**Kick-off: portable optical fibre fusion splicer**

Crews who repair and extend fibre networks weld glass fibres end to end with an electric arc, then shrink a protective sleeve over each joint. They work in data centres, in ducts and beside vans, often with the machine hung from the neck. We need a battery-powered splicer for them, 20,000 a year.

**Work**
- Fibres of 125 µm glass with 0.25, 0.9, 2 or 3 mm coverings. It must manage with 10 mm of bare glass.
- Mean loss of 0.05 dB or less on standard single-mode fibre.
- Every joint is pulled at 2 N before release.
- Sleeves up to 60 mm long, shrunk within 25 s at 20 °C.
- 150 joints and sleeves on one charge, at one every three minutes.
- The user sees the joint on a picture at least 95 × 45 mm.

**Carrying and surroundings**
- At most 215 × 155 × 135 mm with the strap's fittings lying flat, and 2.1 kg with battery.
- −10 to 50 °C, wind up to 15 m/s, and a fall of 0.75 m onto a hard floor.
- The battery flies as cabin baggage, so it stays under 100 Wh. It changes without tools.
- No live high voltage within reach of fingers.
- Worn electrodes are changed in the field with one small key.

**Must fit**
- Our 13.5 V adapter: round four-pin panel socket, M10 × 1 thread.
- A USB type A outlet, 5 V, 2 A.
- Strap hooks for 15 mm webbing.

**Cost and making**
Factory cost is to stay under €450. Our maker builds portable instruments. Its milling time is scarce, so machine only what has to be accurate. Assembly is by hand at benches.

## Design

## What 0.05 dB asks of the alignment

Loss from a sideways offset d is about 4.34 (d/w)², with w = 5.2 µm for single-mode fibre. So 0.05 dB allows 0.56 µm. A core may lie 0.6 µm off the centre of its glass. Two fibres laid in fixed grooves can then be 1.2 µm apart, which costs 0.23 dB. Fixed grooves would be cheapest, but they fail. The machine has to see the cores and move them.

That gives six motions: feed for each fibre, one sideways motion for each, and focus for two microscopes.

## Where the bulk goes

The window is 122.4 mm wide and sets the case at 129 mm. Fibres run across the machine behind the sloping screen. The sleeve oven, 29 mm deep, lies across the rear. Put along one side it would make 139 mm into 168, over the limit of 155.

At 6 W idle (an estimate), 20.5 W in the oven for 25 s and 10 W in the arc for 6 s, a three-minute joint takes 0.46 Wh. Six 18650 cells hold 58 Wh, enough for 126 joints. Twelve hold 115 Wh, over the limit of 100. Nine give 11.1 V × 7.8 Ah = 87 Wh, about 190 joints. They lie in one layer under the boards; a second layer would add 18.5 mm to the 119 mm height and pass 135.

The upper body is die-cast aluminium, because everything hangs from it. The lower housing and tray are flame-retardant PC-ABS, 2 mm thick. Casting those two as well, with 2.5 mm walls like the body's, would add about 270 g, more than the 250 g left under the mass limit.

## Moving a fibre by fractions of a micrometre

A plain slide with 0.03 mm of running clearance can wander 30 µm. A flexure has no play, so each V-groove rides on one. Its neck lies 45 degrees below and in front of the fibre, so the groove moves along a 45 degree line. The second unit is the same parts turned half a turn, and its groove moves at right angles to the first. Together they correct any offset, without a two-axis stage on one side.

A fine screw, M3 × 0.35, lifts the arm 12 mm from the neck; the groove is 44.5 mm from it, so it moves 3.7 times as far. The screw turns 150 degrees each way, which moves the groove 0.54 mm each way. A 1:100 geared stepper and two gear stages (33/15 × 37/15 = 5.4) drive it. With 20 motor steps a turn, one step is 0.12 µm at the groove.

Wire-cut steel flexures would work, but 40,000 a year do not suit the cost aim. Glass-filled PBT moulds in one shot. Its 0.9 mm neck bends 0.7 degrees over an effective 4.1 mm, its end radii allowed for: strain 0.45 × 0.0122 / 4.1 = 0.13%, or 13 MPa at a modulus of 10 GPa.

## Feed, focus and the 2 N pull

Feed and focus need 2 mm each way and no sideways accuracy below a micrometre, so all four use one stage. A brass carriage runs on two 3 mm bars in an aluminium frame, driven by an M3 × 0.5 lead screw. Two spring plungers hold the floors of its bores against the bars, and a spring along the screw takes up thread play. That spring is weakest at the motor end, with 1.44 N/mm × 4.5 mm = 6.5 N. The frame's end walls are the hard stops.

Frames are sawn from one extrusion and drilled in a jig. Each stands on a round and a diamond pin, so it needs no adjustment.

## One casting that holds the angles

Stages, flexures and microscopes must all point at the arc. Milled from solid, their base would start as a 110 × 88 × 42 mm block of 1.1 kg, mostly chips. It is die-cast instead, with two wings at 45 degrees. Only the seats and pillar tops are milled, and the pin holes are reamed.

The microscopes look along those 45 degree lines and so cross at 90 degrees. An 11.5 mm lens about 15 mm from the fibre enlarges it some 3.3 times on the camera. Each holder is swung in its screw play until the arc is central.

## Holding glass, arc and air

The V-grooves run from 3 to 7 mm off the arc, so 8 mm of bare glass is enough. Behind them, each holder has four grooves in line, one for each covering, all with the same axis. Magnets pull the lid's rubber pad onto the fibre.

The tungsten electrodes are 2 mm thick and 2 mm apart. A collar on each drops into a slot of the moulded block and sets the gap. For a change, the cap pulls off and one M2 screw is slackened.

The wind cover hinges at its front and opens 115 degrees forward. Hinged at the rear it would swing onto the oven, which starts 6 mm behind it. Foam pads, squeezed from 3 to 2.2 mm each, close round the fibres. A magnet in the cover works a Hall switch that permits the arc.

## A fast oven

The sleeve lies in a 0.5 mm aluminium trough on a ceramic heater 0.6 mm thin. Both together take about 1.9 J/K. From 20 to 180 °C that is 304 J, or 15 s at the 20.5 W the heater gives on 11.1 V, before losses and the sleeve. Each 0.1 mm more heater would cost about 1 s, so it stays thin: it has to heat up within the shrink cycle. A timed cycle would fall 30 K short at −10 °C, so a thermistor controls it. Housing, lid and end clamps are glass-filled PPS, which stands the heat.

## Falls

At 2.1 kg, 0.75 m is 15 J. TPU bumpers wrap the front, sides and rear corners. On the sides they are 2.3 mm thick at the seam, with ribs 1.4 mm higher.

## Bought parts

Motors, cameras, lenses, electrodes, V-grooves, display, processor, arc module, heater, fan, cells, sockets, magnets, pins and standard screws are bought. All six motors are the same 10 mm size.

## Order of assembly

1. Build the four stages, then fit pins, gears, flexures, stages and microscopes to the base. Bond the V-grooves along a gauge fibre, then add the electrode block.
2. Fit the sockets to the body, lift the mechanism in from below, and add deck, caps and holders from above.
3. Fit display, keys and window, then fan and oven.
4. Screw the boards to the tray, and close the body with tray and lower housing.
5. Add cover, bumpers, strap fittings and feet; slide in the battery.

## Check against the brief

- **Size:** met, 191 × 139 × 119 mm; the limit is 215 × 155 × 135.
- **Mass:** met, 1.85 kg of 2.1.
- **Coverings and bare glass:** met, four grooves and 8 mm where 10 are given, but thick coverings must be stripped back in steps: 0.9 mm ones to 21.5 mm from the arc, 2 mm to 27 and 3 mm to 32.5.
- **Loss:** to be tested.
- **2 N pull:** to be tested; the pad's grip decides it.
- **Sleeve:** 60 mm fits the 64 mm trough, met. Time to be tested; it grows in the cold and on a low pack. Near empty, at 9 V, the heater's 13.5 W needs 22.5 of the 25 s before losses and the sleeve, so it must get a lower resistance or a boosted supply.
- **150 joints:** to be tested; 190 worked out.
- **Battery:** met, 87 Wh against 100, pulled out by hand after pressing a latch.
- **Picture:** met, 108 × 52 mm for the 95 × 45 asked.
- **Temperature and wind:** to be tested.
- **Fall:** to be tested, with two weak spots. The strap brackets stand 1.1 mm beyond the side ribs, so a dead-flat fall on a side meets steel first. The top has no bumper. The ribs must rise past the brackets, and cover and oven need TPU pads; width and height each have 16 mm to spare.
- **High voltage:** to be tested, at the angle where the switch lets go.
- **Electrodes:** met, one 1.5 mm key.
- **Adapter, USB and strap:** met, with a four-pin M10 × 1 socket and a type A outlet for 5 V, 2 A; for 15 mm webbing the rings are 15.4 mm wide inside.
- **Cost:** not costed; parts and assembly have to be priced against the €450 before release. Twin alignment units, four equal stages, one motor size and moulded flexures serve it.

design.py (build123d, millimetres) builds the pieces and their assembly, and ends with product, the parts list, where each made piece names the folder of its shop programs. Part 1 of 3:

FILE: design.py
"""Portable core-aligning fibre fusion splicer with six motors and a sleeve oven."""
from functools import cache
from math import acos, cos, degrees, pi, radians, sin, sqrt, tan

from build123d import *


CUT, KEEP = Mode.SUBTRACT, Mode.INTERSECT
SIDES = (-1, 1)
UP, DOWN = (0, 0, 1), (0, 0, -1)
SIDE = Plane.YZ                                           # sketch in y, z; depth is x
FACE = Plane.XZ                                           # sketch in x, z; depth is -y

# Case
HALF, FRONT, REAR, CORNER = 64.5, -95, 88, 15
FLOOR, SEAM, TOP = 4, 33, 93
WALL, SHELL, DRAFT, SHUT_OFF = 2.5, 2, 1, 3               # die-cast wall, moulded wall, and two angles
SLOPE, KNEE = 12.5, 5                                     # the screen's slope and the y where it begins
SCREEN = Plane((0, KNEE, TOP), (1, 0, 0), (0, -sin(radians(SLOPE)), cos(radians(SLOPE))))
CEILING = 88.5
APRON_HALF, APRON_TOP, APRON_LEAN = 48.8, 47.5, 0.9
CASE_SCREWS = [(s * 57.5, y) for s in SIDES for y in (-57, 63)]
FEET = [(s * 53, y) for s in SIDES for y in (-85, 76)]
PANEL_X, SOCKET_X, SOCKET = 65.2, 63.4, (-24.5, 49)
USB, USB_EARS, USB_FLANGE = (-35, 49), 14, 2
STRAP_X, STRAP_Z, STRAP_PITCH, STRAP_T, STRAP_RISE = 64.3, 70, 27, 1, 4
STRAP_TOP, STRAP_HAT, STRAP_EAR, STRAP_DROP, STRAP_CURL = 4, 7.5, 3.5, 7, 1.2
RING_WIRE, RING_HALF, RING_BEND, RING_LEG, RING_GAP = 1.6, 8.5, 2.5, 1.5, 0.4

# Bumpers
GUARD, RIB, JOINT_Y, BAND_Y, PAD_Y = 66.8, 68.2, -65, -97, -100.8
GUARD_SCREWS, GUARD_SEAT, GUARD_END = [(-57, 69.5), (63, 71), (63, 50)], 65.5, 54
SKIRT_SCREW, NOSE_SCREW, CORNER_SCREW = (-5, 30.5), 64.3, (51.5, 30)
NOTCHES, NOTCH_HEIGHT = (8.3, 19.2, 30.1), 7.2

# Screen and keys, along the slope
GLASS_HALF, GLASS_ENDS, GLASS_T, GASKET_T = 61.2, (-99.5, -17.6), 1.5, 0.5
LEDGE, POCKET = 2.3, 6.3                                  # depths under the rim
VIEW_HALF, VIEW_ENDS = 54, (-80.4, -28)
KEYS, KEY_LINE, KEY_SIZE, KEY_GAP = [(k - 1.5) * 23.3 for k in range(4)], -92, (16, 7.5), 0.3
KEY_BOARD, BOARD_T = (92, 10.4), 1.6

# Wind cover
COVER_HALF, COVER_Y, COVER_TOP, HUMP_HALF, HUMP_TOP = 61.5, (-4, 52), 110.3, 22.5, 118.4
PIVOT, KNUCKLE_R, KNUCKLE_X, COVER_SWING = (-13, 97.2), 4, (49, 57), 115
BRACKET_X, BRACKET_T, BRACKET_SCREW, EAR_X, TAB_T = 57.5, 3, (-4, 94.2), 63.5, 0.4
BROW_Y, BROW_ANGLE, BROW_R, BROW_LENGTH, BUFFER_ANGLE = 13, 27, 12, 11, 47
BADGE_HALF, BADGE_REAR, BADGE_T, BADGE_LIP, BADGE_CORNER = 20, 47.5, 0.8, 6, 2.5
NOSE = (-3.4, 103.2)
GRIPS, SEAL_X, COVER_MAGNET = (21.5, 27.5, 33.5), 60, (43.5, 41)
SEAL_FREE, SEAL_SHUT = 3, 2.2                             # the foams squeeze each other; that is drawn into their seats
PRESSER_X, GUIDE_SCREW_X, GUIDE_Z, FOOT_COLLAR = 4.6, 14.5, 10.5, (11.3, 12.3)

# Splice mechanism, measured from the splice point; its two halves stand half a turn apart
FIBRE_Y, FIBRE_Z = 28, 99
BASE_Z, BASE_T = -34, 3
BASE_SCREWS = [(s * 51, t * 17.5) for s in SIDES for t in SIDES]
DECK_HALF, DECK_DEPTH = 55, 25
STAGE_L, STAGE_W, STAGE_H, STAGE_WALL, STAGE_AXIS, STROKE = 26, 25, 11, 3, 8, 2
CARRIAGE, BAR_Y, LOAD_SCREW_Y, NUT_LENGTH = (16, 22, 8), 5.5, 9, 6
STAGE_SCREWS, STAGE_DOWELS = [(-5, -8), (5, 8)], [(5, -8), (-5, 8)]
DOWEL_D, BAR_D, BAR_DROP, PLUNGERS = 2.5, 3, 1, [(s * 4.5, -s * BAR_Y) for s in SIDES]
FRAME_POSITION, BASE_POSITION = 0.04, 0.03                # of the dowel holes; together no more than a diamond pin takes up
MOTOR_EARS, LEAD_PITCH = 9.5, 0.5
FEED_X, FOCUS_X, FOCUS_REACH = 27, 19.5, 56
LENS_REACH, BARREL_D, BARREL_SEAT, BARREL_L, SCOPE_L = 12, 8, 7.5, 55, 21
NECK, NECK_T, NECK_L, PUSH, ANVIL = -31.5, 0.9, 5, (15, -19.5), (4, 1)
FLEXURE_SCREWS, FLEXURE_DOWELS = [(PUSH[0] + s * 3.5, -36.7) for s in SIDES], [(PUSH[0] + s * 4.5, -40.5) for s in SIDES]
MODULE, PINION, IDLER, WHEEL, BACKLASH = 0.5, 15, 33, 37, 0.1
FINE_PITCH, ALIGN_TURN = 0.35, 150
AXLE = (PUSH[0] + MODULE * (PINION + WHEEL) / 2, PUSH[1])
MOTOR_ANGLE = -4 * 360 / IDLER
ALIGN_MOTOR = tuple(Vector(AXLE) + Vector(MODULE * (PINION + IDLER) / 2, 0).rotate(Axis.Z, MOTOR_ANGLE))[:2]
BLOCK_Z, POST_HALF, ARC_GAP = (-14.5, -10.5), 9.6, 2
CLAMP_SCREW, CLAMP_Z, CLAMP_T, CLAMP_END = (6.2, 13.7), 0.85, 0.3, 8.4
ARC_LEAD, LAMP_LEAD, LAMP_REACH = (7.2, 17), (-7, 13.3), 15
COLLAR = (16.3, 17.7)                                     # the electrode's collar sets the gap
CAP_HALF, CAP_WALL, CAP_BARB, BARB_Z = 11.5, 1.2, (7.3, 10.3), -8.9
GROOVE_X, GROOVE_HALF, HORN = (3, 7), 3, 1.2              # horns lead the fibre into its groove from 1.3 to either side
COVERINGS = [(0.25, -13, 0), (0.9, -5.5, 0.3), (2, 0, 0.7), (3, 5.5, 1.15)]  # diameter, where its groove begins, the pad's face over it
HOLDER_HALF, LID_HALF, PAD_BACK = 13, 10.6, 3
LID_PIVOT, LID_SWING, LID_GAP, HOLDER_MAGNET = (15.5, 2.5), 105, 0.3, (6.2, -8)
HOME_MAGNET, HOME_RADIUS = (8.7, 1.8), 6                  # in a carriage's end; on an output gear

# Oven
OVEN_HALF, OVEN_Y, OVEN_TOP, OVEN_BED = 62.8, (58, 87), 115, 111.5
OVEN_PIVOT, OVEN_SWING, OVEN_SCREWS = (82, 114.5), 120, [(s * 56, 59.3) for s in SIDES]
OVEN_LUGS = [(45, 48), (53.3, 56)]
END_SCREWS, LID_TAB = [(65, 101), (65, 106)], (-47, -29)
VENTS, LENS_SCREW, LENS_SEAT_Y, LENS_Y, LENS_BACK, LENS_CORNER = (-40, -35, 35, 40), (22, 109), 61, (63.3, 66.3), 67, 0.6
TROUGH_Y, TROUGH, TROUGH_T = 76, (64, 7, 4), 0.5
TROUGH_Z = OVEN_BED - 2.5                                 # puts the sleeve on the line of the clamped fibre
HEATER, HEATER_POCKET_Z = (70, 5, 0.6), 107.8             # a thin plate, to heat up within the shrink cycle
HEATER_Z = TROUGH_Z - HEATER[2]
CLIP_X, CLIP_Z, CLIP_W, CLIP_T, CLIP_FOOT, CLIP_ANGLE, CLIP_R, CLIP_NOSE = 41, 103, 6, 0.3, 3.5, 20, 1.5, 2
OVEN_MAGNET_Y, LID_MAGNET_X, JAW_X = 71.5, 44, 54
JAW_MAGNET, JAW_FOAM, JAW_SHUT = (8, 3, 2), (8, 4, 3), 2.5  # the foams squeeze each other; that is drawn into their seats
FAN_Y, FAN_Z = 74.6, 96.5
FAN_SCREWS = [(s * 8, FAN_Y + s * 8) for s in SIDES]

# Boards and battery
BOARD_Z, BOARD_SIZE, BOARD_Y = 39, (98, 66), -58
BOARD_SCREWS, BOARD_CORNER = [(s * 44.5, t * 28.5) for s in SIDES for t in SIDES], 3
MOTOR_PLUGS = [(13 * (k - 2.5), 28.5) for k in range(6)]
PLUGS = {"adapter": (-43, 6.5), "battery": (-42.5, -12), "heater": (44, -1), "arc": (44, -14), "usb": (44, 17), "processor": (24.8, -0.1), "home": (0.8, -1.7),
         **{name: (x, -28.5) for name, x in (("keys", -26), ("cover", -12), ("lid", -2.5), ("oven lamp", 7), ("lamps", 20), ("fan", 34))}}
PROCESSOR_AT, PROCESSOR_SCREWS = (24, 14), [(s * 24, t * 18) for s in SIDES for t in SIDES]
ARC_UNIT_AT, ARC_UNIT_SCREWS = (-30, 34), [(0, -23), (0, 23)]
PACK_HALF, PACK_Y, PACK_Z, PACK_WALL = 48.5, (-77, 87.5), (6.1, 31.2), 1.5
BULKHEAD, SILL_Z, KEY_RAIL = 62.5, 16.5, 3
LATCH_HALF, LATCH_ROOT, LATCH_BARB, LATCH_LEDGE, LATCH_TURN = 10, BULKHEAD + PACK_WALL, 79, 20, 7
BLADES, BLADE_SCREWS, BLADE_Z = (-7.5, -2.5, 2.5, 7.5), [(s * 15, PACK_Y[0] - 4) for s in SIDES], 14
TRAY_HOLE = (-54.5, -70)                                  # passes the battery lead's plug
PILOT = 1.8                                               # for 2.2 mm thread-forming screws


def raised(sketch, depth, taper, on, mode):
    """Extrudes a sketch from depth[0] to depth[1], narrowing on the way."""
    length = depth[1] - depth[0]
    solid = Solid.extrude(sketch, (0, 0, length))
    if taper:
        solid = solid.draft(solid.faces().sort_by(Axis.Z)[1:-1], Plane.XY, taper if length > 0 else -taper)
    add(on.offset(depth[0]) * solid, mode=mode)


def outline(points):
    """A polygon; a third number rounds that corner."""
    with BuildSketch() as sketch:
        Polygon(*[p[:2] for p in points], align=None)
        for p in points:
            if len(p) > 2 and p[2]:
                fillet(sketch.vertices().sort_by_distance(p[:2])[0], p[2])
    face = sketch.face()
    return face if face.normal_at().Z > 0 else -face


def prism(points, depth, taper=0, on=Plane.XY, mode=Mode.ADD):
    raised(outline(points), depth, taper, on, mode)


def block(u, v, depth, r=0, taper=0, on=Plane.XY, mode=Mode.ADD):
    (u0, u1), (v0, v1) = sorted(u), sorted(v)
    prism([(u0, v0, r), (u1, v0, r), (u1, v1, r), (u0, v1, r)], depth, taper, on, mode)


def pegs(spots, d, depth, taper=0, on=Plane.XY, mode=Mode.ADD):
    for spot in spots:
        with BuildSketch() as sketch, Locations(spot):
            Circle(d / 2)
        raised(sketch.face(), depth, taper, on, mode)


def turned(points, mode=Mode.ADD, at=Location()):
    """Revolves (radius, z) points about z."""
    add(at * revolve(Plane.XZ * outline(points), Axis.Z, mode=Mode.PRIVATE), mode=mode)


def round_roots(z, radius):
    """Rounds the roots of the ribs and bosses that stand on the floor at z."""
    floor = faces().filter_by_position(Axis.Z, *pm(0.01, z)).sort_by(SortBy.AREA)[-1]
    fillet([e for wire in floor.inner_wires() for e in wire.edges()], radius)


def pm(half, middle=0):
    return middle - half, middle + half


def mirrored(points):
    return points + [(-p[0], *p[1:]) for p in reversed(points)]


def half_turn(points):
    return points + [(-p[0], -p[1], *p[2:]) for p in points]


def polar(centre, r, angle):
    return centre[0] + r * cos(radians(angle)), centre[1] + r * sin(radians(angle))


def rim(y, below=0):
    """The point of the sloping rim at y, in the side view."""
    return y, TOP + (y - KNEE) * tan(radians(SLOPE)) - below


PITCHES = {2: 0.4, 3: 0.5, 10: 1}


def drilled(at, along, d, depth, **more):
    return {"at": tuple(at), "along": tuple(along), "d": d, "depth": depth, **more}


def tapped(at, along, size, depth):
    pitch = PITCHES[size]
    return drilled(at, along, size - pitch, depth + 3 * pitch, tap=size, tap_depth=depth, pitch=pitch)


def drill(holes):
    for h in holes:
        r, depth = h.get("ream", h["d"]) / 2, h["depth"]
        thread = [(h["tap"] / 2, -0.3), (h["tap"] / 2, h["tap_depth"]), (r, h["tap_depth"])] if "tap" in h else [(r, -0.3)]
        turned([(0, -0.3), *thread, (r, depth), (0, depth + 0.6 * r)], CUT, Plane(h["at"], z_dir=h["along"]).location)


def wall_x(z):
    return HALF - abs(z - SEAM) * tan(radians(DRAFT))


# ---------------------------------------------------------------- case

def case(to, inset=0, mode=Mode.ADD):
    """The case's plan, drafted from the seam up or down."""
    block(pm(HALF - inset), (FRONT + inset, REAR - inset), (SEAM, to), CORNER - inset, DRAFT, mode=mode)


@cache
def body_room(wall):
    under, lift = POCKET + wall, WALL - wall
    with BuildPart() as room:
        case(TOP, wall)
        prism([(FRONT, 0), rim(FRONT, under), rim(-9.5 - lift, under), (-8 - lift, CEILING - 1.5 + lift), (2, CEILING + lift), (REAR, CEILING + lift), (REAR, 0)], pm(HALF), on=SIDE, mode=KEEP)
    return room.part


def screen_recess(half, ends, depth, radius):
    with BuildPart() as recess:
        prism(mirrored([(half, ends[0], radius), (half, ends[1], 2)]), (TOP, 60), 0.5)
        block(pm(HALF), (-120, 0), (-depth, 10), on=SCREEN, mode=KEEP)
    return recess.part


def apron_opening(mode):
    prism(mirrored([(APRON_HALF + 0.5, SEAM), (APRON_HALF + 0.5 - APRON_LEAN, APRON_TOP)]), (-FRONT - 5, -FRONT + 5), on=FACE, mode=mode)


def usb_opening(mode):
    block(pm(USB_EARS + 4.5, USB[0]), pm(6, USB[1]), (PANEL_X, SOCKET_X), 4.5, 5, SIDE, mode)
    block(pm(7.7, USB[0]), pm(4.2, USB[1]), (SOCKET_X, 60), 0.8, 2, SIDE, mode)


BODY_HOLES = [
    *[tapped((x, y, SEAM + SHELL), UP, 3, 8.5) for x, y in CASE_SCREWS],
    *[tapped((x, FIBRE_Y + y, FIBRE_Z + BASE_Z), UP, 3, 6) for x, y in BASE_SCREWS],
    *[tapped((x, FIBRE_Y + y, TOP - SHELL), DOWN, 3, 5) for x, y in BASE_SCREWS],
    *[tapped((x, y, TOP), DOWN, 3, 7) for x, y in OVEN_SCREWS],
    *[tapped((x, y, FAN_Z), DOWN, 2, 4.8) for x, y in FAN_SCREWS],
    *[tapped((s * wall_x(z), y, z), (-s, 0, 0), 3, 5.5) for s in SIDES for y, z in GUARD_SCREWS],
    *[tapped((s * STRAP_X, t * STRAP_PITCH / 2, STRAP_Z), (-s, 0, 0), 3, 7) for s in SIDES for t in SIDES],
    *[drilled((s * EAR_X, *BRACKET_SCREW), (-s, 0, 0), 3.2, 3.6) for s in SIDES],
    tapped((0, FRONT + HALF - wall_x(NOSE_SCREW), NOSE_SCREW), (0, 1, 0), 3, 6),
    *[tapped((SOCKET_X, USB[0] + s * USB_EARS, USB[1]), (-1, 0, 0), 3, 6.5) for s in SIDES],
    tapped((-SOCKET_X, *SOCKET), (1, 0, 0), 10, 6),
]


@cache
def make_body(holes=True):
    with BuildPart() as inside:                           # ribs and bosses
        add(body_room(WALL))
        for x, y in CASE_SCREWS:
            block((x * 54 / abs(x), x * 1.2), pm(3.4, y), (TOP, SEAM + SHELL), 2, 0.6, mode=CUT)
        for s in SIDES:
            block((58.5, 70), pm(3.2, USB[0] + s * USB_EARS), (TOP, USB[1] - 3.5), 1.5, 0.6, mode=CUT)
            for t in SIDES:
                block((s * 58, s * 70), pm(3.6, t * STRAP_PITCH / 2), (TOP, STRAP_Z - 4), 1.5, DRAFT, mode=CUT)
        block(pm(3.6), (FRONT - 5, FRONT + 5.5), (75, NOSE_SCREW - 4), 1.5, DRAFT, mode=CUT)
        block((-70, -59.6), (SOCKET[0] - 7.5, -STRAP_PITCH / 2), (TOP, SOCKET[1] - 8), 1.5, 0.6, mode=CUT)
        pegs([(x, FIBRE_Y + y) for x, y in BASE_SCREWS], 7, (CEILING + 1, FIBRE_Z + BASE_Z), DRAFT, mode=CUT)
    with BuildPart() as body:
        case(TOP)
        prism([rim(FRONT - 1), (KNEE, TOP), (FRONT - 1, TOP)], pm(HALF + 1), on=SIDE, mode=CUT)
        fillet([e for e in body.edges() if e.bounding_box().min.Z > 60 and e.bounding_box().min.Y < KNEE - 1], 0.9)
        prism([rim(-11, 1), rim(-11), (-5, TOP), (KNEE + 1, TOP), (KNEE + 1, TOP - 3)], pm(KNUCKLE_X[1]), on=SIDE)
        for s in SIDES:
            prism([(-80.5, 40, 3), (-14.5, 40, 3), (-14.5, 65.5, 3), (-80.5, 60.5, 3)], (s * 63, s * PANEL_X), 12, SIDE)
            block(pm(1, -68.6), (34.2, 41), (s * 63.5, s * (PANEL_X - 0.3)), taper=12, on=SIDE)
            block((13, 51), (54.5, 62), (s * 63, s * PANEL_X), 3.5, 12, SIDE)
            block(pm(STRAP_PITCH / 2 + 4), pm(4.4, STRAP_Z), (s * 63, s * STRAP_X), 3, on=SIDE)
            prism([(-7.6, 89), (-7.2, 97.4, 3), (-0.8, 97.4, 3), (-0.4, 89)], (s * (BRACKET_X + BRACKET_T), s * EAR_X), on=SIDE)
            block(pm(1.6, s * SEAL_X), pm(7, FIBRE_Y), (TOP, TOP + 2), taper=2)
            block(pm(1.5, s * SEAL_X), pm(3.7, FIBRE_Y), (TOP + 2, FIBRE_Z - SEAL_SHUT), taper=2)
            with BuildPart():
                block((s * 61.3, s * wall_x(TOP)), (57, 74), (TOP, 100), taper=DRAFT)
                prism([(57, TOP), (72, 100, 1), (75, 100), (75, TOP)], pm(HALF), on=SIDE, mode=KEEP)
        add(inside.part, mode=CUT)
        apron_opening(CUT)
        add(screen_recess(GLASS_HALF + 0.6, (-92.5, -11.2), LEDGE, 12.5), mode=CUT)
        add(screen_recess(57.6, (-89.7, -16.6), POCKET, 9), mode=CUT)
        block(pm(46), (-68, -24), (TOP, 60), 4, DRAFT, mode=CUT)  # behind the display
        block(pm(9), (-88, -60), (TOP, 60), 2, DRAFT, mode=CUT)   # for the keys' lead
        block(pm(DECK_HALF + 0.3), pm(DECK_DEPTH + 0.3, FIBRE_Y), (TOP, TOP - SHELL), 3, DRAFT, mode=CUT)
        block(pm(46), pm(DECK_DEPTH - 1.5, FIBRE_Y), (TOP, 85), 3, 2, mode=CUT)
        block((-42, -14), (65, 82), (TOP, TOP + 2), 5, 2)         # the oven's leads pass a rim that keeps rain out
        block((-40, -16), (67, 80), (TOP + 2, 85), 3, 2, mode=CUT)
        block(pm(10.5), (FAN_Y - 10.5, FAN_Y + 10), (TOP, FAN_Z), 1.5, DRAFT)  # the fan draws only outside air, through this duct
        with BuildPart(mode=CUT):
            block(pm(8.7), (FAN_Y - 8.7, REAR + 5), (FAN_Z, TOP - 2), 3, 2)
            pegs(FAN_SCREWS, 5, (TOP - 2, FAN_Z), 3, mode=CUT)
        block(pm(7.5, SOCKET[0]), pm(7.5, SOCKET[1]), (-PANEL_X, -SOCKET_X), 3, 5, SIDE, CUT)
        usb_opening(CUT)
        drill(BODY_HOLES * holes)
    return body.part


def battery_opening(mode):
    block(pm(PACK_HALF + 1.6), (79, REAR + 5), (SEAM, FLOOR + SHELL), taper=SHUT_OFF, mode=mode)
    block((PACK_HALF - 2, PACK_HALF + KEY_RAIL + 0.6), (79, REAR + 5), (SEAM, PACK_Z[1] - 0.4), taper=SHUT_OFF, mode=mode)


def make_lower_housing():
    with BuildPart() as inside:
        case(FLOOR + SHELL, SHELL)
        for x, y in CASE_SCREWS:
            block((x * 52 / abs(x), x * 1.3), pm(5.5, y), (FLOOR, SEAM), 4, DRAFT, mode=CUT)
        for s in SIDES:
            block((s * 58.5, s * 70), pm(2.4, SKIRT_SCREW[0]), (FLOOR, SEAM), 1, 0.5, mode=CUT)
            block(pm(2.4, s * CORNER_SCREW[0]), (FRONT - 5, FRONT + 6.5), (FLOOR, SEAM), 1, 0.5, mode=CUT)
        fillet(inside.edges() - inside.edges().group_by(Axis.Z)[-1], SHELL / 2)
    with BuildPart() as tub:
        case(FLOOR)
        add(inside.part, mode=CUT)
        for s in SIDES:                                   # the battery's guides and stops
            block((s * (PACK_HALF + 0.2), s * (PACK_HALF + 1.7)), (PACK_Y[0], 78), (FLOOR + SHELL, 14), taper=DRAFT)
            block(pm(0.75, s * 32), (PACK_Y[0] - 8, PACK_Y[0]), (FLOOR + SHELL, 14), taper=0.5)
            pegs([SKIRT_SCREW], PILOT, (s * HALF, s * 57), on=SIDE, mode=CUT)
            pegs([(s * CORNER_SCREW[0], CORNER_SCREW[1])], PILOT, (-FRONT, -FRONT - 8), on=FACE, mode=CUT)
        pegs(BLADE_SCREWS, 4.8, (FLOOR + SHELL, BLADE_Z), DRAFT)
        round_roots(FLOOR + SHELL, SHELL / 4)
        battery_opening(CUT)
        pegs(BLADE_SCREWS, PILOT, (BLADE_Z, FLOOR + SHELL + 1), mode=CUT)
        pegs(CASE_SCREWS, 7.6, (FLOOR, SEAM - WALL), DRAFT, mode=CUT)
        pegs(CASE_SCREWS, 3.4, (SEAM - WALL, SEAM), mode=CUT)
    return tub.part


TRAY_BOSSES = [(at[0] + x, at[1] + y) for at, spots in (((0, BOARD_Y), BOARD_SCREWS), (PROCESSOR_AT, PROCESSOR_SCREWS), (ARC_UNIT_AT, ARC_UNIT_SCREWS)) for x, y in spots]

def make_tray():
    """Roofs the battery bay and carries the boards; its apron closes the body's front."""
    with BuildPart() as tray:
        case(SEAM + SHELL, WALL + 0.3)
        with BuildPart():                                 # a larger radius at its root would sink the apron's face
            prism([(FRONT, SEAM), (FRONT + 4, SEAM), (FRONT + 4, SEAM + SHELL), (FRONT + SHELL + 0.25, SEAM + SHELL, 0.6),
                   (FRONT + SHELL + 0.05, APRON_TOP - 0.2), (FRONT + 0.25, APRON_TOP - 0.2)], pm(HALF), on=SIDE)
            prism(mirrored([(APRON_HALF, SEAM), (APRON_HALF - APRON_LEAN, APRON_TOP)]), (0, -FRONT), on=FACE, mode=KEEP)
        pegs(TRAY_BOSSES, 4.8, (SEAM + SHELL, BOARD_Z), DRAFT)
        round_roots(SEAM + SHELL, SHELL / 4)
        pegs(TRAY_BOSSES, PILOT, (SEAM, BOARD_Z), mode=CUT)
        pegs(CASE_SCREWS, 3.4, (SEAM, BOARD_Z), mode=CUT)
        block(pm(5, TRAY_HOLE[0]), pm(7, TRAY_HOLE[1]), (SEAM, BOARD_Z), 2, mode=CUT)
        block(pm(LATCH_HALF - 1), (LATCH_BARB - 7, LATCH_BARB + 0.2), (SEAM, BOARD_Z), 0.5, mode=CUT)
    return tray.part


@cache
def make_side_bumper(side):
    def top(y):
        return rim(y, 1.3)
    edge = [(JOINT_Y, FLOOR - 0.6), (-53, FLOOR - 0.6), (-51, 5.4), (49, 5.4), (51, FLOOR - 0.6), (66, FLOOR - 0.6), (68, 5), (95, 5), (95, 57.5), (69.5, 57.5, 2), (69.5, 78, 2),
            (95, 78), (95, TOP - 0.6), (2 + KNEE, TOP - 0.6), top(KNEE), top(JOINT_Y), (JOINT_Y, 65), (-52.5, 65, 2), (-48, 71.2), (-15, 76.5, 60), (14, 79, 60), (52, 78.5, 1), (52, 53.5, 3), (-8, 33.5, 45), (JOINT_Y, 33.5)]
    with BuildPart() as bumper:
        prism([(40, JOINT_Y), (GUARD, JOINT_Y), (GUARD, REAR + 2.5, CORNER + 2), (40, REAR + 2.5)], (0, TOP))
        for y, z in (((52, 55), (0, TOP)), ((55.6, 58.6), (0, TOP)), ((JOINT_Y, JOINT_Y + 3), (0, TOP))):
            block(y, z, (GUARD, RIB), taper=15, on=SIDE)
        for z in (12.8, 24):
            block((-49, 52), pm(2.3, z), (GUARD, GUARD + 1), 1, 20, SIDE)
        block((-62, -51), (64, 80), (GUARD, RIB - 0.4), taper=30, on=SIDE)
        block((-62, -53), (0, 35), (GUARD, RIB - 0.8), taper=30, on=SIDE)
        block((58.6, 68), (0, TOP), (GUARD, RIB - 0.8), taper=30, on=SIDE)
        prism(edge, (GUARD_END, RIB + 1), 0, SIDE, KEEP)
        case(TOP + 1, mode=CUT)
        case(0, mode=CUT)
        pegs([(BRACKET_SCREW[0] - 0.5, BRACKET_SCREW[1] - 1.5)], 11, (60, RIB), on=SIDE, mode=CUT)
        pegs(GUARD_SCREWS, 6.4, (GUARD_SEAT, RIB), on=SIDE, mode=CUT)
        pegs(GUARD_SCREWS, 3.4, (60, RIB), on=SIDE, mode=CUT)
        pegs([SKIRT_SCREW], 4.6, (GUARD_SEAT + 0.3, RIB), on=SIDE, mode=CUT)
        pegs([SKIRT_SCREW], 2.4, (60, RIB), on=SIDE, mode=CUT)
    return bumper.part if side > 0 else bumper.part.mirror(Plane.YZ)


def bumper_hollows(mode):
    """The side windows, and the coring behind each corner."""
    prism([(-60, 33.2), (-87, 34.5, 2), (-87, 63, 3), (-60, 65.6)], pm(100), on=SIDE, mode=mode)
    for s in SIDES:
        block((s * 51, s * 58), (40, 51), (85, -PAD_Y - 3), 1.5, DRAFT, FACE, mode)


def bumper_plan(grow=0):
    return mirrored([(32, BAND_Y - grow, 1), (42, PAD_Y - grow, 1), (59.5 + grow, PAD_Y - grow, 3), (GUARD - 0.3 + grow, -83, 25), (GUARD + grow, JOINT_Y - 0.2)])


def bumper_top():
    prism([(-103, 69.2), (BAND_Y, 69.5), rim(BAND_Y + 1.5, 1.1), rim(JOINT_Y, 1.3), (JOINT_Y, TOP), (-103, TOP)], pm(70), on=SIDE, mode=CUT)


def make_front_bumper():
    with BuildPart() as bumper:
        prism(bumper_plan(), (FLOOR, 80))
        with BuildPart():
            prism(bumper_plan(0.6), (41.5, 49))
            block(pm(51), (-110, -60), (40, 50), mode=CUT)
            block(pm(70), (-95, -60), (40, 50), mode=CUT)
        for s in SIDES:
            block((JOINT_Y - 3.4, JOINT_Y - 0.2), (FLOOR, 80), (s * (GUARD - 1), s * RIB), on=SIDE)
        bumper_top()
        case(TOP, mode=CUT)
        case(0, mode=CUT)
        prism(mirrored([(48.3, 6.5, 8), (48.3, APRON_TOP, 11), (28.5, APRON_TOP, 2), (27, 57.5, 4)]), (103, 90), DRAFT, FACE, CUT)
        bumper_hollows(CUT)
        for s in SIDES:
            block(pm(6.2, s * 49.5), (53.4, 65.8), (-PAD_Y, -PAD_Y - 4), 2.5, 8, FACE, CUT)
            for z in NOTCHES:
                with BuildPart(mode=CUT):
                    block((s * 50, s * 75), (z, z + NOTCH_HEIGHT), (-PAD_Y + 1, 80), taper=3, on=FACE)
                    prism([(s * 45, -96.6), (s * 56, -95.6), (s * 70, -82), (s * 70, -105), (s * 45, -105)], (0, 50), mode=KEEP)
            pegs([(s * CORNER_SCREW[0], CORNER_SCREW[1])], 4.8, (-PAD_Y + 1, -FRONT + 1), DRAFT, FACE, CUT)
            pegs([(s * CORNER_SCREW[0], CORNER_SCREW[1])], 2.4, (-PAD_Y, 90), on=FACE, mode=CUT)
        pegs([(0, NOSE_SCREW)], 10.5, (-BAND_Y, -BAND_Y + 1.2), 20, FACE)
        pegs([(0, NOSE_SCREW)], 6.4, (-FRONT + 1, 100), on=FACE, mode=CUT)
        pegs([(0, NOSE_SCREW)], 3.4, (90, 100), on=FACE, mode=CUT)
    return bumper.part


def make_strap_bracket():
    """A hat section on the wall at z = 0; its tongue curls round the ring."""
    t, end, crown = STRAP_T, STRAP_PITCH / 2 + STRAP_EAR, STRAP_RISE + STRAP_T
    with BuildPart() as bracket:
        under = [(end, 0), (STRAP_HAT - t, 0, 2 * t), (STRAP_HAT - t, STRAP_RISE, t)]
        over = [(STRAP_HAT, crown, 2 * t), (STRAP_HAT, t, t), (end, t)]
        prism(under + mirrored(under)[3:] + mirrored(over)[3:] + over, pm(STRAP_TOP), on=FACE)
        block(pm(end), pm(STRAP_TOP), (0, crown), 3, mode=KEEP)
        tongue, curl = pm(STRAP_HAT - 2 * t), (-STRAP_DROP, STRAP_RISE - STRAP_CURL)
        block(tongue, (-STRAP_DROP, 0), (STRAP_RISE, crown))
        with BuildPart():
            pegs([curl], 2 * (STRAP_CURL + t), tongue, on=SIDE)
            pegs([curl], 2 * STRAP_CURL, tongue, on=SIDE, mode=CUT)
            block((curl[0], 0), (curl[1], crown), tongue, on=SIDE, mode=CUT)
        pegs([(s * STRAP_PITCH / 2, 0) for s in SIDES], 3.4, (0, t), mode=CUT)
    return bracket.part


def make_strap_ring():
    """A D of wire; its ends meet in the straight bar along x."""
    low = -RING_BEND - RING_LEG
    with BuildPart() as ring:
        with BuildLine() as path:
            FilletPolyline((RING_GAP, 0), (RING_HALF, 0), (RING_HALF, low), radius=RING_BEND)
            ThreePointArc((RING_HALF, low), (0, low - RING_HALF), (-RING_HALF, low))
            FilletPolyline((-RING_HALF, low), (-RING_HALF, 0), (-RING_GAP, 0), radius=RING_BEND)
        with BuildSketch(path.wire() ^ 0):
            Circle(RING_WIRE / 2)
        sweep(path=path.wire())
    return ring.part


# ---------------------------------------------------------------- screen and keys

def key_shapes(grow, depth, taper=0, mode=Mode.ADD, line=KEY_LINE):
    for x in KEYS:
        block(pm(KEY_SIZE[0] / 2 + grow, x), pm(KEY_SIZE[1] / 2 + grow, line), depth, KEY_SIZE[1] / 2 + grow - 0.3, taper, mode=mode)


GLASS_OUTLINE = mirrored([(GLASS_HALF, GLASS_ENDS[0], 12.5), (GLASS_HALF, GLASS_ENDS[1], 2)])


def make_window():
    with BuildPart() as window:
        prism(GLASS_OUTLINE, (0, GLASS_T))
        key_shapes(KEY_GAP, (0, GLASS_T), mode=CUT)
    return window.part


def make_window_gasket():
    """Black adhesive sheet that bonds the window and frames the screen."""
    with BuildPart() as gasket:
        prism(GLASS_OUTLINE, (0, GASKET_T))
        block(pm(VIEW_HALF), VIEW_ENDS, (0, GASKET_T), 0.5, mode=CUT)
        key_shapes(KEY_GAP, (0, GASKET_T), mode=CUT)
    return gasket.part


def make_display():
    with BuildPart() as display:
        block(pm(56.8), (-84.5, -24), (0, POCKET - LEDGE), 1)
    return display.part


def make_keypad():
    height = POCKET - LEDGE - BOARD_T
    with BuildPart() as keypad:
        block(pm(KEY_BOARD[0] / 2), pm(KEY_BOARD[1] / 2), (0, height), 3)
        key_shapes(0, (height, height + 3.8), 3, line=0)
        fillet(keypad.edges().group_by(Axis.Z)[-1], 0.7)
        for x in KEYS:                                    # leaves the web that returns each key
            block(pm(KEY_SIZE[0] / 2 + 0.8, x), pm(KEY_SIZE[1] / 2 + 0.65), (0, height - 0.7), 0.5, mode=CUT)
    return keypad.part


def make_key_board():
    with BuildPart() as board:
        block(pm(KEY_BOARD[0] / 2), pm(KEY_BOARD[1] / 2), (0, BOARD_T), BOARD_CORNER)
    return board.part


# ---------------------------------------------------------------- wind cover

BROW_END = polar((BROW_Y, HUMP_TOP), BROW_LENGTH, 180 + BROW_ANGLE)
ARM = [(PIVOT[0], TOP + 0.2), (2, TOP + 0.2), (2, COVER_TOP - 0.9), polar(PIVOT, KNUCKLE_R, 117)]


@cache
def cover_form(inset):
    """The cover's outside, or with an inset its inside."""
    i, (front, rear) = inset, COVER_Y
    chin = polar(BROW_END, 8, 180 + BUFFER_ANGLE)
    with BuildPart() as roof:
        prism([(front + i, TOP), (front + i - 0.15 + 0.25 * i, 106.2 - 0.6 * i, 3.2 - i), (3.6 + 0.2 * i, COVER_TOP - i, 5 - i), (rear - 1.5 - i, COVER_TOP - i, 8 - i), (rear - i, TOP)], pm(HALF), on=SIDE)
        block(pm(COVER_HALF - i), (-20, 70), (TOP, 120), taper=DRAFT, mode=KEEP)
        fillet([e for e in roof.edges() if abs(e.center().X) > 50 and e.center().Z > TOP + 1 and e.center().Y > 2], 2.6 - i)
    with BuildPart() as hump:
        prism([(front + i + 0.5, 100), (chin[0] + i, chin[1] - 0.4 * i, 2.4 - i), (BROW_END[0] + 0.6 * i, BROW_END[1] - 0.8 * i, 3 - i), (BROW_Y + 0.25 * i, HUMP_TOP - i, BROW_R - i),
               (rear - 1.3 - i, HUMP_TOP - i, 2.6 - i), (rear - 0.8 - i, 100)], pm(30), on=SIDE)
        block(pm(HUMP_HALF + 1 - i), (-20, 70), (100, 125), taper=3, mode=KEEP)
        fillet([e for e in hump.edges() if abs(e.center().X) > 15 and e.center().Z > 101], 2.2 - i)
    with BuildPart() as shoulders:
        prism(mirrored([(41, COVER_TOP - 2 - i), (41, COVER_TOP - i), (36 - i / 4, COVER_TOP - i, 6 + i), (26 - i / 4, 116.3 - i, 6 - i)]), (-2, -44 + i), on=FACE)
        prism([(1.5 + i / 2, COVER_TOP - 2 - i), (13 + i / 3, 116.8 - i, 5 - i), (39 - i / 2, 116.8 - i, 4 - i), (44 - i, COVER_TOP - 2 - i)], pm(45), on=SIDE, mode=KEEP)
    with BuildPart() as form:
        add([roof.part, hump.part, shoulders.part])
    return form.part


def cover_notches(mode):
    """Room for the body's fibre seats and for the hinge brackets."""
    stop = 180 - COVER_SWING
    for s in SIDES:
        block((s * 56, s * 66), pm(7.4, FIBRE_Y), (TOP, TOP + 2.4), taper=3, mode=mode)
        block((s * 56, s * 66), pm(4.3, FIBRE_Y), (TOP, FIBRE_Z + SEAL_SHUT), taper=3, mode=mode)
        prism([(-19, TOP), (-19, 100), polar(PIVOT, 4.5, stop + 25), polar(PIVOT, 4.5, stop), (-3, 99.3), (1.5, 97.5), (3, TOP)], (s * KNUCKLE_X[1], s * 100), on=SIDE, mode=mode)


def arm_hollows(mode):
    with BuildPart() as hollows:
        for s in SIDES:
            block((s * (KNUCKLE_X[0] + SHELL), s * (KNUCKLE_X[1] - SHELL)), (-9, 2), (TOP, 110), taper=DRAFT)
        prism([(-10, TOP), (-10, 101), (3, 107.5), (3, TOP)], pm(HALF), on=SIDE, mode=KEEP)
    add(hollows.part, mode=mode)


def make_wind_cover():
    stop = 180 - COVER_SWING
    with BuildPart() as cover:
        add(cover_form(0))
        pegs([NOSE], 5.6, pm(KNUCKLE_X[0] + 1), on=SIDE)
        for s in SIDES:
            with BuildPart():
                prism(ARM, (s * 45, s * 62), on=SIDE)
                prism([PIVOT, polar(PIVOT, 12, stop), (-25, 110), (-25, TOP)], (s * KNUCKLE_X[1], s * 66), on=SIDE, mode=CUT)
                pegs([PIVOT], 2 * KNUCKLE_R, (s * 45, s * KNUCKLE_X[1]), on=SIDE)
                block(pm(COVER_HALF), (-20, 10), (TOP, 120), taper=DRAFT, mode=KEEP)
                block(pm(KNUCKLE_X[0] + 0.07), (-20, 10), (TOP, 120), taper=0.6, mode=CUT)
        add(cover_form(SHELL), mode=CUT)
        cover_notches(CUT)
        arm_hollows(CUT)
        for s in SIDES:
            pegs([PIVOT], 3.2, (s * 40, s * KNUCKLE_X[1]), on=SIDE, mode=CUT)
            for y in GRIPS:
                block((s * 38.5, s * 58), pm(0.6, y), (COVER_TOP, COVER_TOP - 0.4), taper=20, mode=CUT)
        spots = [(s * GUIDE_SCREW_X, FIBRE_Y) for s in SIDES]
        pegs(spots, 4.8, (HUMP_TOP - 1, FIBRE_Z + GUIDE_Z), DRAFT)
        pegs(spots, PILOT, (FIBRE_Z + GUIDE_Z, HUMP_TOP - SHELL), mode=CUT)
        pegs(mirrored([COVER_MAGNET]), 6.6, (COVER_TOP - 1.5, TOP + 2.3), DRAFT)  # one magnet trips the switch, one holds the cover shut
        pegs(mirrored([COVER_MAGNET]), 3.8, (TOP + 2.3, COVER_TOP - SHELL), DRAFT, mode=CUT)
    return cover.part


def make_badge():
    lip = polar((BROW_Y, HUMP_TOP), BADGE_LIP + BROW_R * tan(radians(BROW_ANGLE / 2)), 180 + BROW_ANGLE)
    knee = (BROW_Y - BADGE_T * tan(radians(BROW_ANGLE / 2)), HUMP_TOP + BADGE_T, BROW_R + BADGE_T)
    with BuildPart() as badge:
        prism([lip, (BROW_Y, HUMP_TOP, BROW_R), (BADGE_REAR, HUMP_TOP), (BADGE_REAR, HUMP_TOP + BADGE_T), knee, polar(lip, BADGE_T, 90 + BROW_ANGLE)], pm(BADGE_HALF), on=SIDE)
        fillet([e for e in badge.edges() if abs(e.length - BADGE_T) < 0.01 and (e.center().Y < lip[0] or e.center().Y > BADGE_REAR - 1)], BADGE_CORNER)
    return badge.part


def make_pad(length, width, thickness, r=0.5):
    with BuildPart() as pad:
        block(pm(length / 2), pm(width / 2), (0, thickness), r)
    return pad.part


PADS = {"buffer": (40, 5, 1.5, 2), "wind_seal": (3, 8, SEAL_FREE)}
BRACKET_OUTLINE = [rim(-9), rim(-0.6), (-0.6, 97.2, 2.5), (-11.5, PIVOT[1] + KNUCKLE_R - 0.2, 3), (PIVOT[0] - 3.4, PIVOT[1] + 3.4, 3), (PIVOT[0] - 3.9, PIVOT[1]), (PIVOT[0] - 6, PIVOT[1]), (PIVOT[0] - 5, TOP, 1.5)]
BRACKET_HOLES = [tapped((*spot, BRACKET_T), DOWN, 3, BRACKET_T + 1) for spot in (BRACKET_SCREW, PIVOT)]


def make_hinge_bracket():
    """The pivot screw sets the friction and its nut jams it here; the nose stops the open cover."""
    with BuildPart() as bracket:
        prism(BRACKET_OUTLINE, (0, BRACKET_T))
        drill(BRACKET_HOLES)
    return bracket.part


def make_tab_washer():
    with BuildPart() as washer:
        pegs([(0, 0)], 7, (0, TAB_T))
        prism(mirrored([(1.3, -6.2, 1), (2.6, 0)]), (0, TAB_T))
        pegs([(0, 0)], 3.2, (0, TAB_T), mode=CUT)
    return washer.part


def make_presser_guide():
    with BuildPart() as guide:
        block(pm(GUIDE_SCREW_X + 2.6), pm(2.8), (GUIDE_Z, GUIDE_Z - SHELL), 2, DRAFT)
        spots = [(s * PRESSER_X, 0) for s in SIDES]
        pegs(spots, 5.3, (GUIDE_Z - SHELL, 5.5), DRAFT)
        pegs(spots, 3.25, (GUIDE_Z, 5), 0.6, mode=CUT)
        pegs([(s * GUIDE_SCREW_X, 0) for s in SIDES], 2.4, (GUIDE_Z, 5), mode=CUT)
    return guide.part


def make_presser_foot():
    with BuildPart() as foot:
        turned([(0, 0), (0.9, 0), (1, 1.8), (1.4, 3), (1.5, FOOT_COLLAR[0]), (2.3, FOOT_COLLAR[0]), (2.3, FOOT_COLLAR[1]), (1.3, FOOT_COLLAR[1]), (1.2, 16.2), (0, 16.2)])
    return foot.part


SPRINGS = {"presser": (0.25, 3.6, 7, 7.8, 5.1), "stage": (0.6, 4.8, 12, 18.5, 12), "flexure": (0.5, 5, 12, 23.5, 15.5)}  # wire, outside, coils, free, fitted


def make_spring(kind):
    wire, outer, _, _, fitted = SPRINGS[kind]
    with BuildPart() as spring:
        turned([(outer / 2 - wire, 0), (outer / 2, 0), (outer / 2, fitted), (outer / 2 - wire, fitted)])
    return spring.part


# ---------------------------------------------------------------- splice mechanism

SPLICE = Pos(0, FIBRE_Y, FIBRE_Z)
UNITS = [SPLICE, SPLICE * Rot(0, 0, 180)]
SIGHT = Plane((0, 0, 0), (0, 1, -1), (0, 1, 1)).location  # x runs down the line of sight
FEED = Pos(FEED_X, 0, BASE_Z)
FOCUS = SIGHT * Pos(FOCUS_REACH, -FOCUS_X, -STAGE_AXIS) * Rot(0, 0, 180)
BASE_EDGE = -BASE_Z - STAGE_AXIS * sqrt(2)                # where the wings leave the plate
WING_END = FOCUS_REACH + STAGE_L / 2


def place(location, *point):
    return tuple((location * Pos(*point)).position)


def way(location, *direction):
    return tuple(Vector(place(location, *direction)) - location.position)


def base_holes(turn):
    under = BASE_Z - BASE_T
    return [
        *[drilled(place(turn * stage, x, y, -BASE_T), way(turn * stage, *UP), 2.2, 4.5) for stage in (FEED, FOCUS) for x, y in STAGE_SCREWS],
        *[tapped(place(turn, x, y, under), UP, 2, 4) for x, y in FLEXURE_SCREWS + [(ALIGN_MOTOR[0] + s * MOTOR_EARS, ALIGN_MOTOR[1]) for s in SIDES]],
        drilled(place(turn, *PUSH, under), UP, 4.8, 5, ream=5),
        drilled(place(turn, *ALIGN_MOTOR, under), UP, 3.9, 5, ream=4),
        tapped(place(turn, *AXLE, under), UP, 2, 4.6),
        tapped(place(turn, *AXLE, BLOCK_Z[0]), DOWN, 2, 6.2),
    ]


TURNS = [Location(), Rot(0, 0, 180)]
BASE_HOLES = [hole for turn in TURNS for hole in base_holes(turn)]
SEATS = [(turn * seat, *spots) for turn in TURNS for seat, spots in ((FEED, STAGE_DOWELS), (FOCUS, STAGE_DOWELS), (Pos(0, 0, BASE_Z), FLEXURE_DOWELS))]
DOWELS = [seat * Pos(*a) for seat, a, _ in SEATS]
DIAMONDS = [seat * Plane((*b, 0), Vector(a) - Vector(b), UP).location for seat, a, b in SEATS]
DOWEL_HOLES = [drilled(dowel.position, way(dowel, *DOWN), DOWEL_D - 0.1, BASE_T + 1, ream=DOWEL_D - 0.02) for dowel in DOWELS + DIAMONDS]


def wing_line(reach, depth):
    return place(SIGHT, reach, 0, -STAGE_AXIS - depth)[1:]


@cache
def make_main_base(holes=True):
    """The seats of stages and flexures, their dowel holes and the pillars' tops are milled: they put grooves and microscopes on the arc."""
    under = BASE_Z - BASE_T
    with BuildPart() as wing:
        prism([(BASE_EDGE - 3, BASE_Z), (BASE_EDGE, BASE_Z), wing_line(WING_END, 0), wing_line(WING_END, BASE_T), (BASE_EDGE - BASE_T * tan(pi / 8), under), (BASE_EDGE - 3, under)], (0, 40), on=SIDE)
        block(pm(STAGE_W / 2 + 0.5, FOCUS_X), (0, 60), (-60, BASE_Z), taper=DRAFT, mode=KEEP)
    with BuildPart() as base:
        prism(half_turn([(7.5, -BASE_EDGE), (7.5, -44, 2), (26, -44, 3), (55, -29.5, 3), (55, BASE_EDGE, 3)]), (under, BASE_Z), DRAFT)
        add([wing.part, Rot(0, 0, 180) * wing.part])
        pegs(half_turn([AXLE]), 6.6, (BASE_Z, BLOCK_Z[0]), DRAFT)
        pegs(BASE_SCREWS, 3.4, (under, BASE_Z), mode=CUT)
        drill((BASE_HOLES + DOWEL_HOLES) * holes)
    return base.part


INNER = STAGE_L / 2 - STAGE_WALL
STAGE_SECTION = mirrored([(STAGE_L / 2, 0, 0.4), (STAGE_L / 2, STAGE_H, 0.4), (INNER, STAGE_H, 0.4), (INNER, STAGE_WALL, 0.5)])

STAGE_HOLES = [
    *[drilled((s * STAGE_L / 2, t * BAR_Y, STAGE_AXIS - BAR_DROP), (-s, 0, 0), 2.8, 5, ream=2.98) for s in SIDES for t in SIDES],
    drilled((STAGE_L / 2, 0, STAGE_AXIS), (-1, 0, 0), 3.9, 5, ream=4),
    *[tapped((STAGE_L / 2, s * MOTOR_EARS, STAGE_AXIS), (-1, 0, 0), 2, 4) for s in SIDES],
    *[tapped((x, y, 0), UP, 2, 4) for x, y in STAGE_SCREWS],
    *[drilled((x, y, 0), UP, DOWEL_D - 0.1, STAGE_WALL + 1.5, ream=DOWEL_D + 0.02) for x, y in STAGE_DOWELS],
]
CARRIAGE_TOP = STAGE_AXIS + CARRIAGE[2] / 2
CARRIAGE_HOLES = [
    drilled((-CARRIAGE[0] / 2, 0, 0), (1, 0, 0), 5, CARRIAGE[0] - NUT_LENGTH),
    tapped((CARRIAGE[0] / 2, 0, 0), (-1, 0, 0), 3, NUT_LENGTH + 1),
    *[drilled((CARRIAGE[0] / 2, y, (bore - 3.03) / 2 - BAR_DROP), (-1, 0, 0), d, CARRIAGE[0] + 2, ream=bore) for y, d, bore in ((-BAR_Y, 2.9, 3.03), (BAR_Y, 3, 3.175))],
    drilled((-CARRIAGE[0] / 2, *HOME_MAGNET), (1, 0, 0), 3.1, 1.2),
    *[drilled((x, y, CARRIAGE[2] / 2), DOWN, 2.5, 5.2, tap=3, tap_depth=5.1, pitch=0.5) for x, y in PLUNGERS],
    *[tapped((0, s * LOAD_SCREW_Y, CARRIAGE[2] / 2), DOWN, 2, CARRIAGE[2] + 1) for s in SIDES],
]


def make_stage_frame():
    with BuildPart() as frame:
        prism(STAGE_SECTION, pm(STAGE_W / 2), on=FACE)
        drill(STAGE_HOLES)
    return frame.part


def make_carriage():
    """Two spring plungers keep the floors of both bores on the bars, so that it cannot rock; the wider bore takes up their spacing."""
    with BuildPart() as carriage:
        Box(*CARRIAGE)
        drill(CARRIAGE_HOLES)
    return carriage.part


def make_plunger():
    with BuildPart() as plunger:                          # its ball's tip at z = 0
        turned([(0, 0), (0.3, 0), (0.7, 0.3), (1.2, 0.3), (1.5, 0.6), (1.5, 7.3), (0, 7.3)])
        with BuildSketch(Plane.XY.offset(7.3)):
            RegularPolygon(0.75, 6, major_radius=False)
        extrude(amount=-1.5, mode=CUT)
    return plunger.part


def make_stepper():
    with BuildPart() as motor:
        block(pm(MOTOR_EARS + 2.3), pm(2.5), (0, 1), 2.2)
        pegs([(0, 0)], 10, (0, 17))
        pegs([(0, 0)], 3.96, (0, -1))
        pegs([(s * MOTOR_EARS, 0) for s in SIDES], 2.2, (0, 1), mode=CUT)
        pegs([(0, 0)], 2.05, (-1, 4), mode=CUT)
    return motor.part


def make_stepper_shaft(lead):
    with BuildPart() as shaft:
        pegs([(0, 0)], 2, (4, -7))
        if lead:
            pegs([(0, 0)], 3, (-1.2, -13))
        else:
            block((0.6, 2), pm(2), (-3, -7), mode=CUT)
    return shaft.part


def vee(d, x):
    """Cuts a 90 degree groove in which a fibre of that diameter has its axis on z = 0."""
    depth = d / sqrt(2)
    prism([(-depth - 2, 2), (0, -depth), (depth + 2, 2)], x, on=SIDE, mode=CUT)


def make_holder_bed(holes=True):
    """Its screws leave play, in which it is set on the line of the V-grooves by a gauge fibre."""
    y, z = LID_PIVOT
    foot, spots = BASE_Z + CARRIAGE_TOP, [(0, s * LOAD_SCREW_Y) for s in SIDES]
    stop = y + (z - 1.5 * cos(radians(LID_SWING))) / sin(radians(LID_SWING))
    with BuildPart() as bed:
        prism(mirrored([(LID_HALF, -13, 2), (LID_HALF, -6), (HOLDER_HALF, -4.8), (HOLDER_HALF, 4.8), (LID_HALF, 6), (LID_HALF, stop + 2.4, 2)]), (-3, 0), 2)
        block(pm(HOLDER_HALF), pm(4.8), (-3, -4.6), taper=2)
        pegs(spots, 6, (-3, foot), DRAFT)
        block(pm(1.3), pm(LOAD_SCREW_Y), (-3, foot), taper=DRAFT)
        with BuildPart():
            for s in SIDES:
                block((s * 5.1, s * 9.1), pm(5, y), (0, 2 * z), taper=2)
            prism([(y - 2.5, 0), (y - 2.3, 2 * z, 2), (y + 2.3, 2 * z, 2), (y + 2.5, 0)], pm(LID_HALF), on=SIDE, mode=KEEP)
        block(pm(4), (stop - 0.14, stop + 2.1), (0, z + 1.5), taper=2)
        block(pm(15), pm(GROOVE_HALF + 0.02), (-3, 0), taper=-2, mode=CUT)  # its foot locates the groove
        pegs(spots, 4.2, (-2.2, 0), -2, mode=CUT)
        pegs([HOLDER_MAGNET], 6.1, (-2, 0), -2, mode=CUT)
        drill(BED_HOLES * holes)
    return bed.part


def make_holder_groove():
    """Grooves in line for coating, buffer and two jackets; each step's end stops the next thicker covering."""
    with BuildPart() as groove:
        block(pm(HOLDER_HALF), pm(GROOVE_HALF), (-3, 0))
        block((0.2 - HOLDER_HALF, -LID_HALF - 0.6), pm(2.4), (0, HORN))
        for d, start, _ in COVERINGS:
            vee(d, (start, HOLDER_HALF))
    return groove.part


def make_holder_pad():
    with BuildPart() as pad:
        block(pm(LID_HALF - 0.2), pm(2.4), (0, PAD_BACK))
        for _, start, face in COVERINGS[1:]:
            block((start - 0.3, LID_HALF), pm(3), (0, face), mode=CUT)
    return pad.part


BED_HOLES = [*[drilled((0, s * LOAD_SCREW_Y, -2.2), DOWN, 2.3, 21) for s in SIDES], *[drilled((s * 9, *LID_PIVOT), (-s, 0, 0), 1.9, 6, ream=1.98) for s in SIDES]]
LID_HOLES = [drilled((5, *LID_PIVOT), (-1, 0, 0), 2.1, 11)]


def make_holder_lid(holes=True):
    """It stands clear of the bed, so that all the magnets' pull goes through the pad."""
    y, z = LID_PIVOT
    with BuildPart() as lid:
        block(pm(LID_HALF), (-15, y - 3.3), (LID_GAP, 2 * z), 2, 2)
        block((y - 5, y), (LID_GAP, 2 * z), pm(5), on=SIDE)
        pegs([LID_PIVOT], 2 * z - 0.2, pm(5), on=SIDE)
        block(pm(12), pm(2.7), (0, PAD_BACK), taper=SHUT_OFF, mode=CUT)
        block(pm(8.5), (4.5, 10), (0, 2.8), 1, 3, mode=CUT)
        block((-8.5, 1.5), (-13, -4.5), (0, 2.8), 1, 3, mode=CUT)
        pegs([HOLDER_MAGNET], 6.1, (0, LID_GAP + 2), mode=CUT)
        pegs([(0, s * LOAD_SCREW_Y) for s in SIDES], 4.2, (0, 2 * z), mode=CUT)  # the bed's screws pass through
        drill(LID_HOLES * holes)
    return lid.part


FLEXURE_UNDERSIDE = [(-44, BASE_Z), (NECK - NECK_L / 2 - 0.5, BASE_Z), (NECK - NECK_L / 2, NECK - 1.5), (-15, NECK - 1.5), (1, -7.5), (4.5, -6.4)]
FLEXURE_HOLES = [drilled((x, y, BASE_Z), UP, DOWEL_D - 0.1, 5.5, ream=DOWEL_D + 0.02) for x, y in FLEXURE_DOWELS]


def make_flexure(holes=True):
    """The neck lies 45 degrees below the groove, so the groove moves at 45 degrees; the electrode block stops a knock."""
    with BuildPart() as flexure:
        prism(FLEXURE_UNDERSIDE + [(4.5, -2.8), (-3, -2.8), (-3.3, -7.5), (-16.8, NECK + 1.5), (-44, NECK + 1.5)], (0, 25), on=SIDE)
        prism([(8, -43), (22, -43), (22, -24), (19, -16.4), (10, -16.4), (10, 4.4), (2.4, 4.4), (2.4, -3.6), (4.6, -5), (4.6, -20), (8, -24)], (BASE_Z, -2), 0.6, mode=KEEP)
        block((0, GROOVE_X[1]), (-5, GROOVE_HALF), (-4, 0), mode=CUT)  # the V-groove lies in this corner, and is bonded under a gauge fibre through both
        for s in SIDES:
            block(pm(NECK_L / 2, NECK), (NECK + s * NECK_T / 2, NECK + s * 3), (0, 25), 0.9, on=SIDE, mode=CUT)
        pegs([PUSH], 3.4, (NECK + 1.5, NECK + 3.5), 5)
        pegs(FLEXURE_SCREWS, 2.2, (BASE_Z, NECK + 2), mode=CUT)
        pegs([PUSH], ANVIL[0] + 0.1, (BASE_Z, NECK - 1.5 + ANVIL[1]), mode=CUT)
        drill(FLEXURE_HOLES * holes)
    return flexure.part


def make_v_groove():
    with BuildPart() as groove:
        prism(mirrored([(GROOVE_HALF, -4), (GROOVE_HALF, -1), (2, 0)]), GROOVE_X, on=SIDE)
        block((GROOVE_X[1] - 0.9, GROOVE_X[1]), pm(2), (0, HORN))
        vee(0.125, GROOVE_X)
    return groove.part


def spur(teeth, depth):
    """Involute teeth, one of them on +x."""
    pitch = MODULE * teeth / 2
    base, root, tip = pitch * cos(radians(20)), pitch - 1.25 * MODULE, pitch + MODULE

    def point(r, side, tooth):
        roll = [tan(a) - a for a in (radians(20), acos(min(base / r, 1)))]
        return polar((0, 0), r, 360 * tooth / teeth + side * degrees((pi * MODULE - BACKLASH) / 4 / pitch + roll[0] - roll[1]))
    with BuildSketch() as sketch:
        with BuildLine():
            for k in range(teeth):
                for side in SIDES:
                    ThreePointArc(*[point(r, side, k) for r in (root, pitch, tip)])
                Line(point(tip, -1, k), point(tip, 1, k))
                Line(point(root, 1, k), point(root, -1, k + 1))
        make_face()
    raised(sketch.face(), depth, 0, Plane.XY, Mode.ADD)


def make_motor_pinion():
    with BuildPart() as pinion:
        spur(PINION, (0, 3))
        pegs([(0, 0)], 9, (3, 3.6))                       # overhangs the next gear, so it cannot creep off its shaft
        with BuildPart(mode=CUT):
            pegs([(0, 0)], 1.95, (0, 3.6))
            block((0.6, 2), pm(2), (0, 3.6), mode=CUT)
    return pinion.part


def make_compound_gear():
    with BuildPart() as gear:
        spur(PINION, (0, 3.5))
        spur(IDLER, (3.5, 5.5))
        pegs([(0, 0)], 5.5, (5.5, 6.8))
        pegs([(0, 0)], 3.15, (0, 6.8), mode=CUT)
    return gear.part


def make_output_gear():
    with BuildPart() as gear:
        spur(WHEEL, (0, 2.2))
        pegs([(0, 0)], 5, (2.2, 4))
        pegs([(0, 0)], 2.42, (0, 4), mode=CUT)
        pegs([(-HOME_RADIUS, 0)], 3.1, (2.2, 1.2), mode=CUT)
    return gear.part
